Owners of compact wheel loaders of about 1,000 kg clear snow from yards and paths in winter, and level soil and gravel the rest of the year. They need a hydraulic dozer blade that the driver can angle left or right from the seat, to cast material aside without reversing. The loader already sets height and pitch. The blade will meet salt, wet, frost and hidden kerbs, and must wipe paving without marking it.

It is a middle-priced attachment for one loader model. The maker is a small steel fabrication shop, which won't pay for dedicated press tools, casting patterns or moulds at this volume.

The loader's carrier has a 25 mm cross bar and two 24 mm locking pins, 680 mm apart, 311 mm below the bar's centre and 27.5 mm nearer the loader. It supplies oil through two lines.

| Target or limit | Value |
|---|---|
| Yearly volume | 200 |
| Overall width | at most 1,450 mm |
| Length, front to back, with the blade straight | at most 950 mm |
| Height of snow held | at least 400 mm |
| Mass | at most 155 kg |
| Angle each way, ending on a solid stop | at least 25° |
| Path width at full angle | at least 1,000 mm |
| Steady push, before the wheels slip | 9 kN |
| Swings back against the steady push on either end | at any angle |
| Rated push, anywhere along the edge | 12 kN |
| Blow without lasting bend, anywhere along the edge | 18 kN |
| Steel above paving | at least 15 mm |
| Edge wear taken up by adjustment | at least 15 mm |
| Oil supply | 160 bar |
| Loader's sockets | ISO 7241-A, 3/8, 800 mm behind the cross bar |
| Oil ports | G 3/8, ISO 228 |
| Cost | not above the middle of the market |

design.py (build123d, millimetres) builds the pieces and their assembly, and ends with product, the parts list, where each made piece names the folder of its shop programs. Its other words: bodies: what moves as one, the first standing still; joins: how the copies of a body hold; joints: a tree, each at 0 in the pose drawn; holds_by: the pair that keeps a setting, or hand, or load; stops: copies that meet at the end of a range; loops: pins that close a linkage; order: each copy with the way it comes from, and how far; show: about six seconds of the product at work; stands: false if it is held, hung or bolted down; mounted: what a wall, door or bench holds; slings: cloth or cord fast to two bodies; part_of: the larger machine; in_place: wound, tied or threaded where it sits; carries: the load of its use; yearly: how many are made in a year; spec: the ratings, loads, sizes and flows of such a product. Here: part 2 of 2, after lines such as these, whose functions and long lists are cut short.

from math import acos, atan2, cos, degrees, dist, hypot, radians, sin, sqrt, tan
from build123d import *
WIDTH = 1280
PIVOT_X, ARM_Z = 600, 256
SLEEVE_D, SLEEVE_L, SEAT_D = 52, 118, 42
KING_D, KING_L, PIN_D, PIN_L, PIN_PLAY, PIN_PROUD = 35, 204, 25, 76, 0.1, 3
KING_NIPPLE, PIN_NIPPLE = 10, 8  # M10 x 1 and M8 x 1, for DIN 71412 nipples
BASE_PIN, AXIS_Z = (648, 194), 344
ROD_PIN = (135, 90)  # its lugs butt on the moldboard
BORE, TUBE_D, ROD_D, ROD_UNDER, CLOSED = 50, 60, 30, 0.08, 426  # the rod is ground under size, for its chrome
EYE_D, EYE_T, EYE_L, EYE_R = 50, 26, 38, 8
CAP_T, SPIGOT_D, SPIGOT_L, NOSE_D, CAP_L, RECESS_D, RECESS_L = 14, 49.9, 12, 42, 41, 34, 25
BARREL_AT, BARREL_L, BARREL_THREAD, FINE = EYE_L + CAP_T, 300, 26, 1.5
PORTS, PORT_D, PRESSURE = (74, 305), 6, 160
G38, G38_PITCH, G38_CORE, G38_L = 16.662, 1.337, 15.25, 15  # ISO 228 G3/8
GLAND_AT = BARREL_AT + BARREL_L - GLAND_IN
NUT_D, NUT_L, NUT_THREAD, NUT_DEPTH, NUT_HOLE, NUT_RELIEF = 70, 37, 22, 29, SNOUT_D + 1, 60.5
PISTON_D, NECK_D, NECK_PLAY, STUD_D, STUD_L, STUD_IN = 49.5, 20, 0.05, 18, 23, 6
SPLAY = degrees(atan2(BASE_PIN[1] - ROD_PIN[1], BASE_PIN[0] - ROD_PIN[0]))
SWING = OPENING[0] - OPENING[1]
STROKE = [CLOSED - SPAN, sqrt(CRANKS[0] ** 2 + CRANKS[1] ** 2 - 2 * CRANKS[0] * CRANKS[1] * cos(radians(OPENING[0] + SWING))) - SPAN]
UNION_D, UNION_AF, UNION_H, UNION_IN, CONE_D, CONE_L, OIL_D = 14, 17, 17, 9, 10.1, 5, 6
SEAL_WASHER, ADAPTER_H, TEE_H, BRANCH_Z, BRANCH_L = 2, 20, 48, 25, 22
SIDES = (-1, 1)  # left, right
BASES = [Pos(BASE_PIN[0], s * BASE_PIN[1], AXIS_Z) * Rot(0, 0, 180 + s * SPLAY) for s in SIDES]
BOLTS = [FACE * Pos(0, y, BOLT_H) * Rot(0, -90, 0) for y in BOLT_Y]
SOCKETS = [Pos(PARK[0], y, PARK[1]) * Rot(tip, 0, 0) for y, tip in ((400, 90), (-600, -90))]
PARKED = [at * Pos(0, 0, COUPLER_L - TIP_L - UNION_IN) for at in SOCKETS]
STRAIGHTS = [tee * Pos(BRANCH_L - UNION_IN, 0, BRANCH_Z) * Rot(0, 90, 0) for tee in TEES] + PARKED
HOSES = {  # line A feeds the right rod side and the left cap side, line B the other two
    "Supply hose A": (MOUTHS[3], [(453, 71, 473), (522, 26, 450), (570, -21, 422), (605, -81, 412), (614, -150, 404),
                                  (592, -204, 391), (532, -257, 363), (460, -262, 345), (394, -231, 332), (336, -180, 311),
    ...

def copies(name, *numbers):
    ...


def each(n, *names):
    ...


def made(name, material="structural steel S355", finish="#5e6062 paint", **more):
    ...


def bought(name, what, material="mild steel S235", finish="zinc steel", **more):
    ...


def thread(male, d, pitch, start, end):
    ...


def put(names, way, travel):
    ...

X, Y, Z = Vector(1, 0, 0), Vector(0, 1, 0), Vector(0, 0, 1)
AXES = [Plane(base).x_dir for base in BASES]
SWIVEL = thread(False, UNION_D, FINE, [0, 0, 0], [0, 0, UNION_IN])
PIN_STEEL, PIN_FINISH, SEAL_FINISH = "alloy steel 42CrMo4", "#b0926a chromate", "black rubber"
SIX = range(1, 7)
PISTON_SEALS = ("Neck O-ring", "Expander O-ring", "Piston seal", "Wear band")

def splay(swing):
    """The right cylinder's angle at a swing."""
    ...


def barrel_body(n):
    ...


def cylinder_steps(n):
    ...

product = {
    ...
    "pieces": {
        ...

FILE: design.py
        **made("Scraper", "rubber NR", "#58595a rubber"),  # its fabric plies aren't drawn
        **made("Kingpin", PIN_STEEL, PIN_FINISH), **made("Kingpin tab", finish=PIN_FINISH),
        **made("Cylinder pin", PIN_STEEL, PIN_FINISH), **made("Pin tab", finish=PIN_FINISH),
        **made("Eye"), **made("Cap"), **made("Port boss"),
        **made("Barrel", threads=[thread(True, TUBE_D, FINE, [0, 0, BARREL_L - BARREL_THREAD], [0, 0, BARREL_L])]),

        **made("Gland nut", threads=[thread(False, TUBE_D, FINE, [0, 0, 0], [0, 0, NUT_THREAD])]),
        **made("Gland", "ductile iron", "blackened steel"), **made("Piston", "ductile iron", "steel"),
        **made("Rod", finish="chrome"),
        "Edge bolt": {"bought": "ISO4017 M12x50"}, "Edge washer": {"bought": "ISO7089 M12"}, "Edge nut": {"bought": "ISO7040 M12"},
        "Tab screw": {"bought": "ISO4017 M8x20", "finish": PIN_FINISH},
        **bought("Piston nut", "DIN 982 lock nut M18 x 1.5, class 8", "bolt steel 23MnB4",
                 threads=[thread(False, STUD_D, FINE, [0, 0, 0], [0, 0, 15.1])]),
        **bought("Tab washer", "wedge-lock washer pair for M8, 8.7 x 16.6 x 2.5", "steel C45", PIN_FINISH),  # drawn as one ring
        **bought("Gland O-ring", "ORING 44x3.5", "rubber NBR", SEAL_FINISH),
        **bought("Expander O-ring", "ORING 42x2.62", "rubber NBR", SEAL_FINISH),
        **bought("Neck O-ring", "ORING 20x2", "rubber NBR", SEAL_FINISH),
        **bought("Back-up ring", "split PTFE back-up ring 44.4 x 50 x 1.4", "PTFE", "white plastic", flexible=True),
        **bought("Piston seal", "PTFE piston glide ring for a 50 bore", "PTFE", "brown plastic", flexible=True),
        **bought("Wear band", "PTFE guide strip 9.5 x 1.5 for a 50 bore", "PTFE", "brown plastic", flexible=True),
        **bought("Guide ring", "PTFE guide strip 9.5 x 1.5 for a 30 rod", "PTFE", "brown plastic", flexible=True),
        **bought("Rod seal", "polyurethane U-ring rod seal 30 x 38 x 5.7", "TPU", "blue plastic"),
        **bought("Wiper", "polyurethane snap-in wiper 30 x 38 x 4/7", "TPU", "blue plastic"),
        **bought("Grease nipple", "DIN 71412 A grease nipple M8x1", threads=[thread(True, PIN_NIPPLE, 1, [0, 0, 0], [0, 0, -5.5])]),
        **bought("Kingpin nipple", "DIN 71412 A grease nipple M10x1", threads=[thread(True, KING_NIPPLE, 1, [0, 0, 0], [0, 0, -5.5])]),
        **bought("Sealing washer", "bonded seal G3/8"),  # its NBR lip isn't drawn
        **bought("Adapter", "stud adapter G3/8 to 8L, 24 degree cone, 315 bar", threads=[
            thread(True, G38, G38_PITCH, [0, 0, 0], [0, 0, -12]), thread(True, UNION_D, FINE, [0, 0, 8], [0, 0, ADAPTER_H])]),
        **bought("Tee", "swivel run tee 8L, 24 degree cone with O-ring, 315 bar", threads=[
            SWIVEL, thread(True, UNION_D, FINE, [0, 0, TEE_H - 12], [0, 0, TEE_H]),
            thread(True, UNION_D, FINE, [BRANCH_L - 12, 0, BRANCH_Z], [BRANCH_L, 0, BRANCH_Z])]),
        **bought("Bent hose end", "90 degree swivel hose fitting 8L, cone with O-ring, DN6", threads=[SWIVEL]),
        **bought("Straight hose end", "straight swivel hose fitting 8L, cone with O-ring, DN6", threads=[SWIVEL]),
        **bought("Coupler", "quick coupler ISO 7241-A 3/8, male half, 8L", threads=[thread(True, UNION_D, FINE, [0, 0, -12], [0, 0, 0])]),
        **bought("Dust cap", "snap-in parking dust cap for an ISO 7241-A 3/8 male half", "TPE", "black plastic"),
        **{name: {"bought": "compact hydraulic hose DN6, 225 bar, bend radius 40, in spiral guard", "material": "rubber NBR",
                  "finish": "black plastic"} for name in HOSES},  # rubber, steel braid and PE guard as one piece
    },
    "bodies": {
        "hitch": ["Hitch plate-1"],
        "blade": [*each(1, "Moldboard", "Back box", "Backing strip", "Arm", "Sleeve", "Scraper", "Clamp bar", "Warning plate"),
                  *copies("Gusset", *SIX), *copies("Bulkhead", *SIX),
                  *[c for n in (1, 2) for c in each(n, "End plate", "Rib", "Brace", "Bush", "Lower rod lug", "Upper rod lug",
                                                    "Coupler holder", "Dust cap", "Coupler")],
                  *[c for n in (1, 2, 3, 4) for c in each(n, "Edge bolt", "Edge nut")], *copies("Edge washer", *range(1, 9)),
                  *[c for n in (3, 4) for c in each(n, "Cylinder pin", "Pin tab", "Tab washer", "Tab screw", "Grease nipple", "Straight hose end")]],
        # Each hose rides with the barrel that its loop lies over, and bends toward its ends
        "left barrel": [*barrel_body(1), *each(1, "Supply hose A", "Cross hose B")],
        "right barrel": [*barrel_body(2), *copies("Tee", 1, 2), *copies("Straight hose end", 1, 2), *each(1, "Cross hose A", "Supply hose B")],
        "left rod": ["Eye-3", *each(1, "Rod", "Piston", "Piston nut", *PISTON_SEALS)],
        "right rod": ["Eye-4", *each(2, "Rod", "Piston", "Piston nut", *PISTON_SEALS)],
    },
    # MAG fillets, on the hooks round both flanges too, on the thrust rings round their rear halves only;
    # cap to barrel and rod to eye are groove welds, with a root face of 1 to 2
    # The gland nuts go on with thread-locking compound, which no join names
    "joins": [
        *[["Hitch plate-1", c, "weld"] for c in each(1, "Lower pivot lug", "Upper pivot lug")],
        *[["Hitch plate-1", c, "weld"] for n in (1, 2) for c in each(n, "Hook plate", "Stiffener", "Lower cylinder lug", "Upper cylinder lug")],
        *[[a, b, "weld"] for a in copies("Hook plate", 1, 2) for b in copies("Stiffener", 1, 2)],
        *[["Upper pivot lug-1", c, "weld"] for c in copies("Lower cylinder lug", 1, 2)],
        ["Lower pivot lug-1", "Thrust ring-1", "weld"], ["Upper pivot lug-1", "Thrust ring-2", "weld"],
        *[["Back box-1", c, "weld"] for c in copies("Bulkhead", *SIX)],
        *[["Backing strip-1", c, "weld"] for c in ["Moldboard-1", *copies("End plate", 1, 2), *copies("Gusset", *SIX)]],
        *[[a, b, "weld"] for a in each(1, "Moldboard", "Back box") for b in
          copies("Gusset", *SIX) + [c for n in (1, 2) for c in each(n, "End plate", "Rib", "Lower rod lug", "Coupler holder")]],
        *[["Moldboard-1", c, "weld"] for c in ["Back box-1", "Warning plate-1", *copies("Upper rod lug", 1, 2)]],
        *[[a, b, "weld"] for a in each(1, "Back box", "Arm") for b in copies("Brace", 1, 2)],
        *[[f"Rib-{n}", c, "weld"] for n in (1, 2) for c in each(n, "Lower rod lug", "Upper rod lug")],
        ["Arm-1", "Back box-1", "weld"], ["Arm-1", "Sleeve-1", "weld"], ["Kingpin-1", "Kingpin tab-1", "weld"],
        *[[*each(n, "Cylinder pin", "Pin tab"), "weld"] for n in (1, 2, 3, 4)],
        *[[*pair, "weld"] for n in (1, 2) for pair in (
            each(n, "Eye", "Cap"), each(n, "Cap", "Barrel"), (f"Rod-{n}", f"Eye-{n + 2}"),
            (f"Barrel-{n}", f"Port boss-{2 * n - 1}"), (f"Barrel-{n}", f"Port boss-{2 * n}"))],
        *[["Sleeve-1", c, "press"] for c in copies("Bush", 1, 2)],
        *[[f"{hose}-1", end, "crimp"] for hose, ends in (
            ("Supply hose A", ("Bent hose end-4", "Straight hose end-4")), ("Supply hose B", ("Bent hose end-3", "Straight hose end-3")),
            ("Cross hose A", ("Straight hose end-2", "Bent hose end-1")), ("Cross hose B", ("Straight hose end-1", "Bent hose end-2")))
          for end in ends],
        *[[*each(n, "Dust cap", "Coupler holder"), "snap"] for n in (1, 2)],
        *[[*each(n, "Dust cap", "Coupler"), "press"] for n in (1, 2)],  # parked; at work they plug into the loader
    ],
    # Each hose is fast at both ends and bends between them: from the tees to the left barrel, or to a coupler parked on the blade
    "slings": [[f"{hose}-1", "right barrel", "blade" if "Supply" in hose else "left barrel"] for hose in HOSES],

    "joints": [
        {"name": "swing", "type": "hinge", "on": "hitch", "moves": "blade", "at": [PIVOT_X, 0, ARM_Z], "axis": Z,
         "range": [-SWING, SWING], "holds_by": "load"},  # the oil that the loader's valve shuts in holds it
        *[joint for side, s, base, out in zip(("left", "right"), SIDES, BASES, AXES) for joint in (
            {"name": f"{side} swivel", "type": "hinge", "on": "hitch", "moves": f"{side} barrel", "at": base.position, "axis": Z,
             "range": sorted(s * (splay(swing) - SPLAY) for swing in (-SWING, SWING))},
            {"name": f"{side} stroke", "type": "slide", "on": f"{side} barrel", "moves": f"{side} rod",
             "at": base.position + out * GLAND_AT, "axis": out, "range": STROKE})],
    ],

    "loops": [{"between": [f"{side} rod", "blade"], "at": [ROD_PIN[0], s * ROD_PIN[1], AXIS_Z], "axis": Z} for side, s in zip(("left", "right"), SIDES)],
    "stops": [{"joint": "swing", "at": at, "between": pair} for at, short, long in ((SWING, 1, 2), (-SWING, 2, 1))
              for pair in (each(short, "Piston", "Cap"), each(long, "Piston", "Gland"))],
    "order": [
        {"put": ["Hitch plate-1"]},
        put(copies("Stiffener", 1, 2), X, 80),
        put(copies("Hook plate", 1, 2), X, 80),
        {"group": "lower lug", "steps": [{"put": ["Lower pivot lug-1"]}, put(["Thrust ring-1"], Z, 20)]},
        {"group": "upper lug", "steps": [{"put": ["Upper pivot lug-1"]}, put(["Thrust ring-2"], -Z, 20)]},
        put(["@lower lug"], -X, 40), put(["@upper lug"], -X, 40),  # each pair of lugs is bored or reamed in line after welding
        put(copies("Lower cylinder lug", 1, 2), -X, 150),
        put(copies("Upper cylinder lug", 1, 2), -X, 40),
        {"group": "box", "steps": [{"put": ["Back box-1"]}, put(copies("Bulkhead", *SIX), -X, 80)]},
        {"group": "arm", "steps": [{"put": ["Arm-1"]}, put(["Sleeve-1"], Z, SLEEVE_L)]},  # the sleeve is bored after this weld
        {"group": "blade", "steps": [
            {"put": ["Moldboard-1"]}, put(["@box"], X, 80), put(["Backing strip-1"], X, 80),
            put(["End plate-1"], -Y, 30), put(["End plate-2"], Y, 30),
            put(copies("Gusset", *SIX), X, 80), put(copies("Lower rod lug", 1, 2), X, 60),
            put(copies("Upper rod lug", 1, 2), X, 60), put(copies("Rib", 1, 2), X, 100), put(copies("Coupler holder", 1, 2), X, 60),
            put(["Warning plate-1"], X, 60),
            put(["@arm"], X, 40), put(["Brace-1"], -Y, 60), put(["Brace-2"], Y, 60),
            put(["Bush-1"], -Z, 40), put(["Bush-2"], Z, 40)]},
        put(["@blade"], -X, 150),
        {"group": "kingpin", "steps": [{"put": ["Kingpin-1"]}, put(["Kingpin tab-1"], Z, 20)]},
        put(["@kingpin"], Z, KING_L + 80),
        *cylinder_steps(1), put(["@cylinder 1"], -Y, 250),
        *cylinder_steps(2), put(["@cylinder 2"], Y, 250),
        *[step for n in (1, 2, 3, 4) for step in (
            {"group": f"pin {n}", "steps": [{"put": each(n, "Cylinder pin")}, put(each(n, "Pin tab"), Z, 20)]},
            put([f"@pin {n}"], Z, PIN_L + 100))],
        *[put(copies(name, *range(1, 6)), Z, 30) for name in ("Tab washer", "Tab screw")],
        put([*copies("Grease nipple", 1, 2, 3, 4), "Kingpin nipple-1"], Z, 30),
        *[put(copies(name, 1, 2, 3, 4), Z, 30) for name in ("Sealing washer", "Adapter")],
        put(copies("Tee", 1, 2), Z, 30),
        # Each hose comes with both its ends crimped on, and is bent into place as they are screwed down
        put(copies("Bent hose end", 1, 2, 3, 4), Z, 30),
        *[put([f"Straight hose end-{n}"], Plane(STRAIGHTS[n - 1]).z_dir, 20) for n in (1, 2)],
        *[put(each(n, name), Plane(SOCKETS[n - 1]).z_dir, 30) for n in (1, 2) for name in ("Dust cap", "Coupler")],
        *[put([f"Straight hose end-{n}"], Plane(STRAIGHTS[n - 1]).z_dir, 20) for n in (3, 4)],
        *[{"put": [f"{hose}-1"], "in_place": "threaded"} for hose in HOSES],
        *[put(names, Plane(BOLTS[0]).z_dir * way, 70) for names, way in (
            (["Scraper-1"], 1), (["Clamp bar-1"], 1), (copies("Edge washer", 1, 2, 3, 4), 1), (copies("Edge bolt", 1, 2, 3, 4), 1),
            (copies("Edge washer", 5, 6, 7, 8), -1), (copies("Edge nut", 1, 2, 3, 4), -1))],
    ],
    "show": [{"move": {"swing": SWING}, "seconds": 1.5}, {"move": {"swing": -SWING}, "seconds": 3}, {"move": {"swing": 0}, "seconds": 1.5}],
    "carries": [{"on": ["Moldboard-1"], "newtons": 9000, "way": X}],  # the loader's steady push
    "spec": {
        "size": [840, WIDTH, None], "grams": 140000, "mates": [["Port boss-1", "G3/8"]],
        "loads": [{"on": "Moldboard-1", "newtons": 12000, "way": X}, *[{"in": c, "bar": PRESSURE} for c in copies("Barrel", 1, 2)]],
        # One cylinder pushes 31 kN while the other pulls 20 kN: at least 41 kN together, taken at one rod
        "work": [{"drive": "left stroke", "by": "fluid", "out": "swing", "travel": 57, "newtons": 5e6, "rated": 41000}],
        "flows": [{"of": "oil", "bar": PRESSURE, "bore": 5, "in": (PARKED[n] * Pos(0, 0, -50)).position, "out": chamber.position}
                  for n in (0, 1) for chamber in (BASES[n - 1] * Pos(EYE_L + CAP_L + 10, 0, 0),
                                                  BASES[n] * Pos(GLAND_AT - 10, 0, (BORE + ROD_D) / 4))],
    },
}
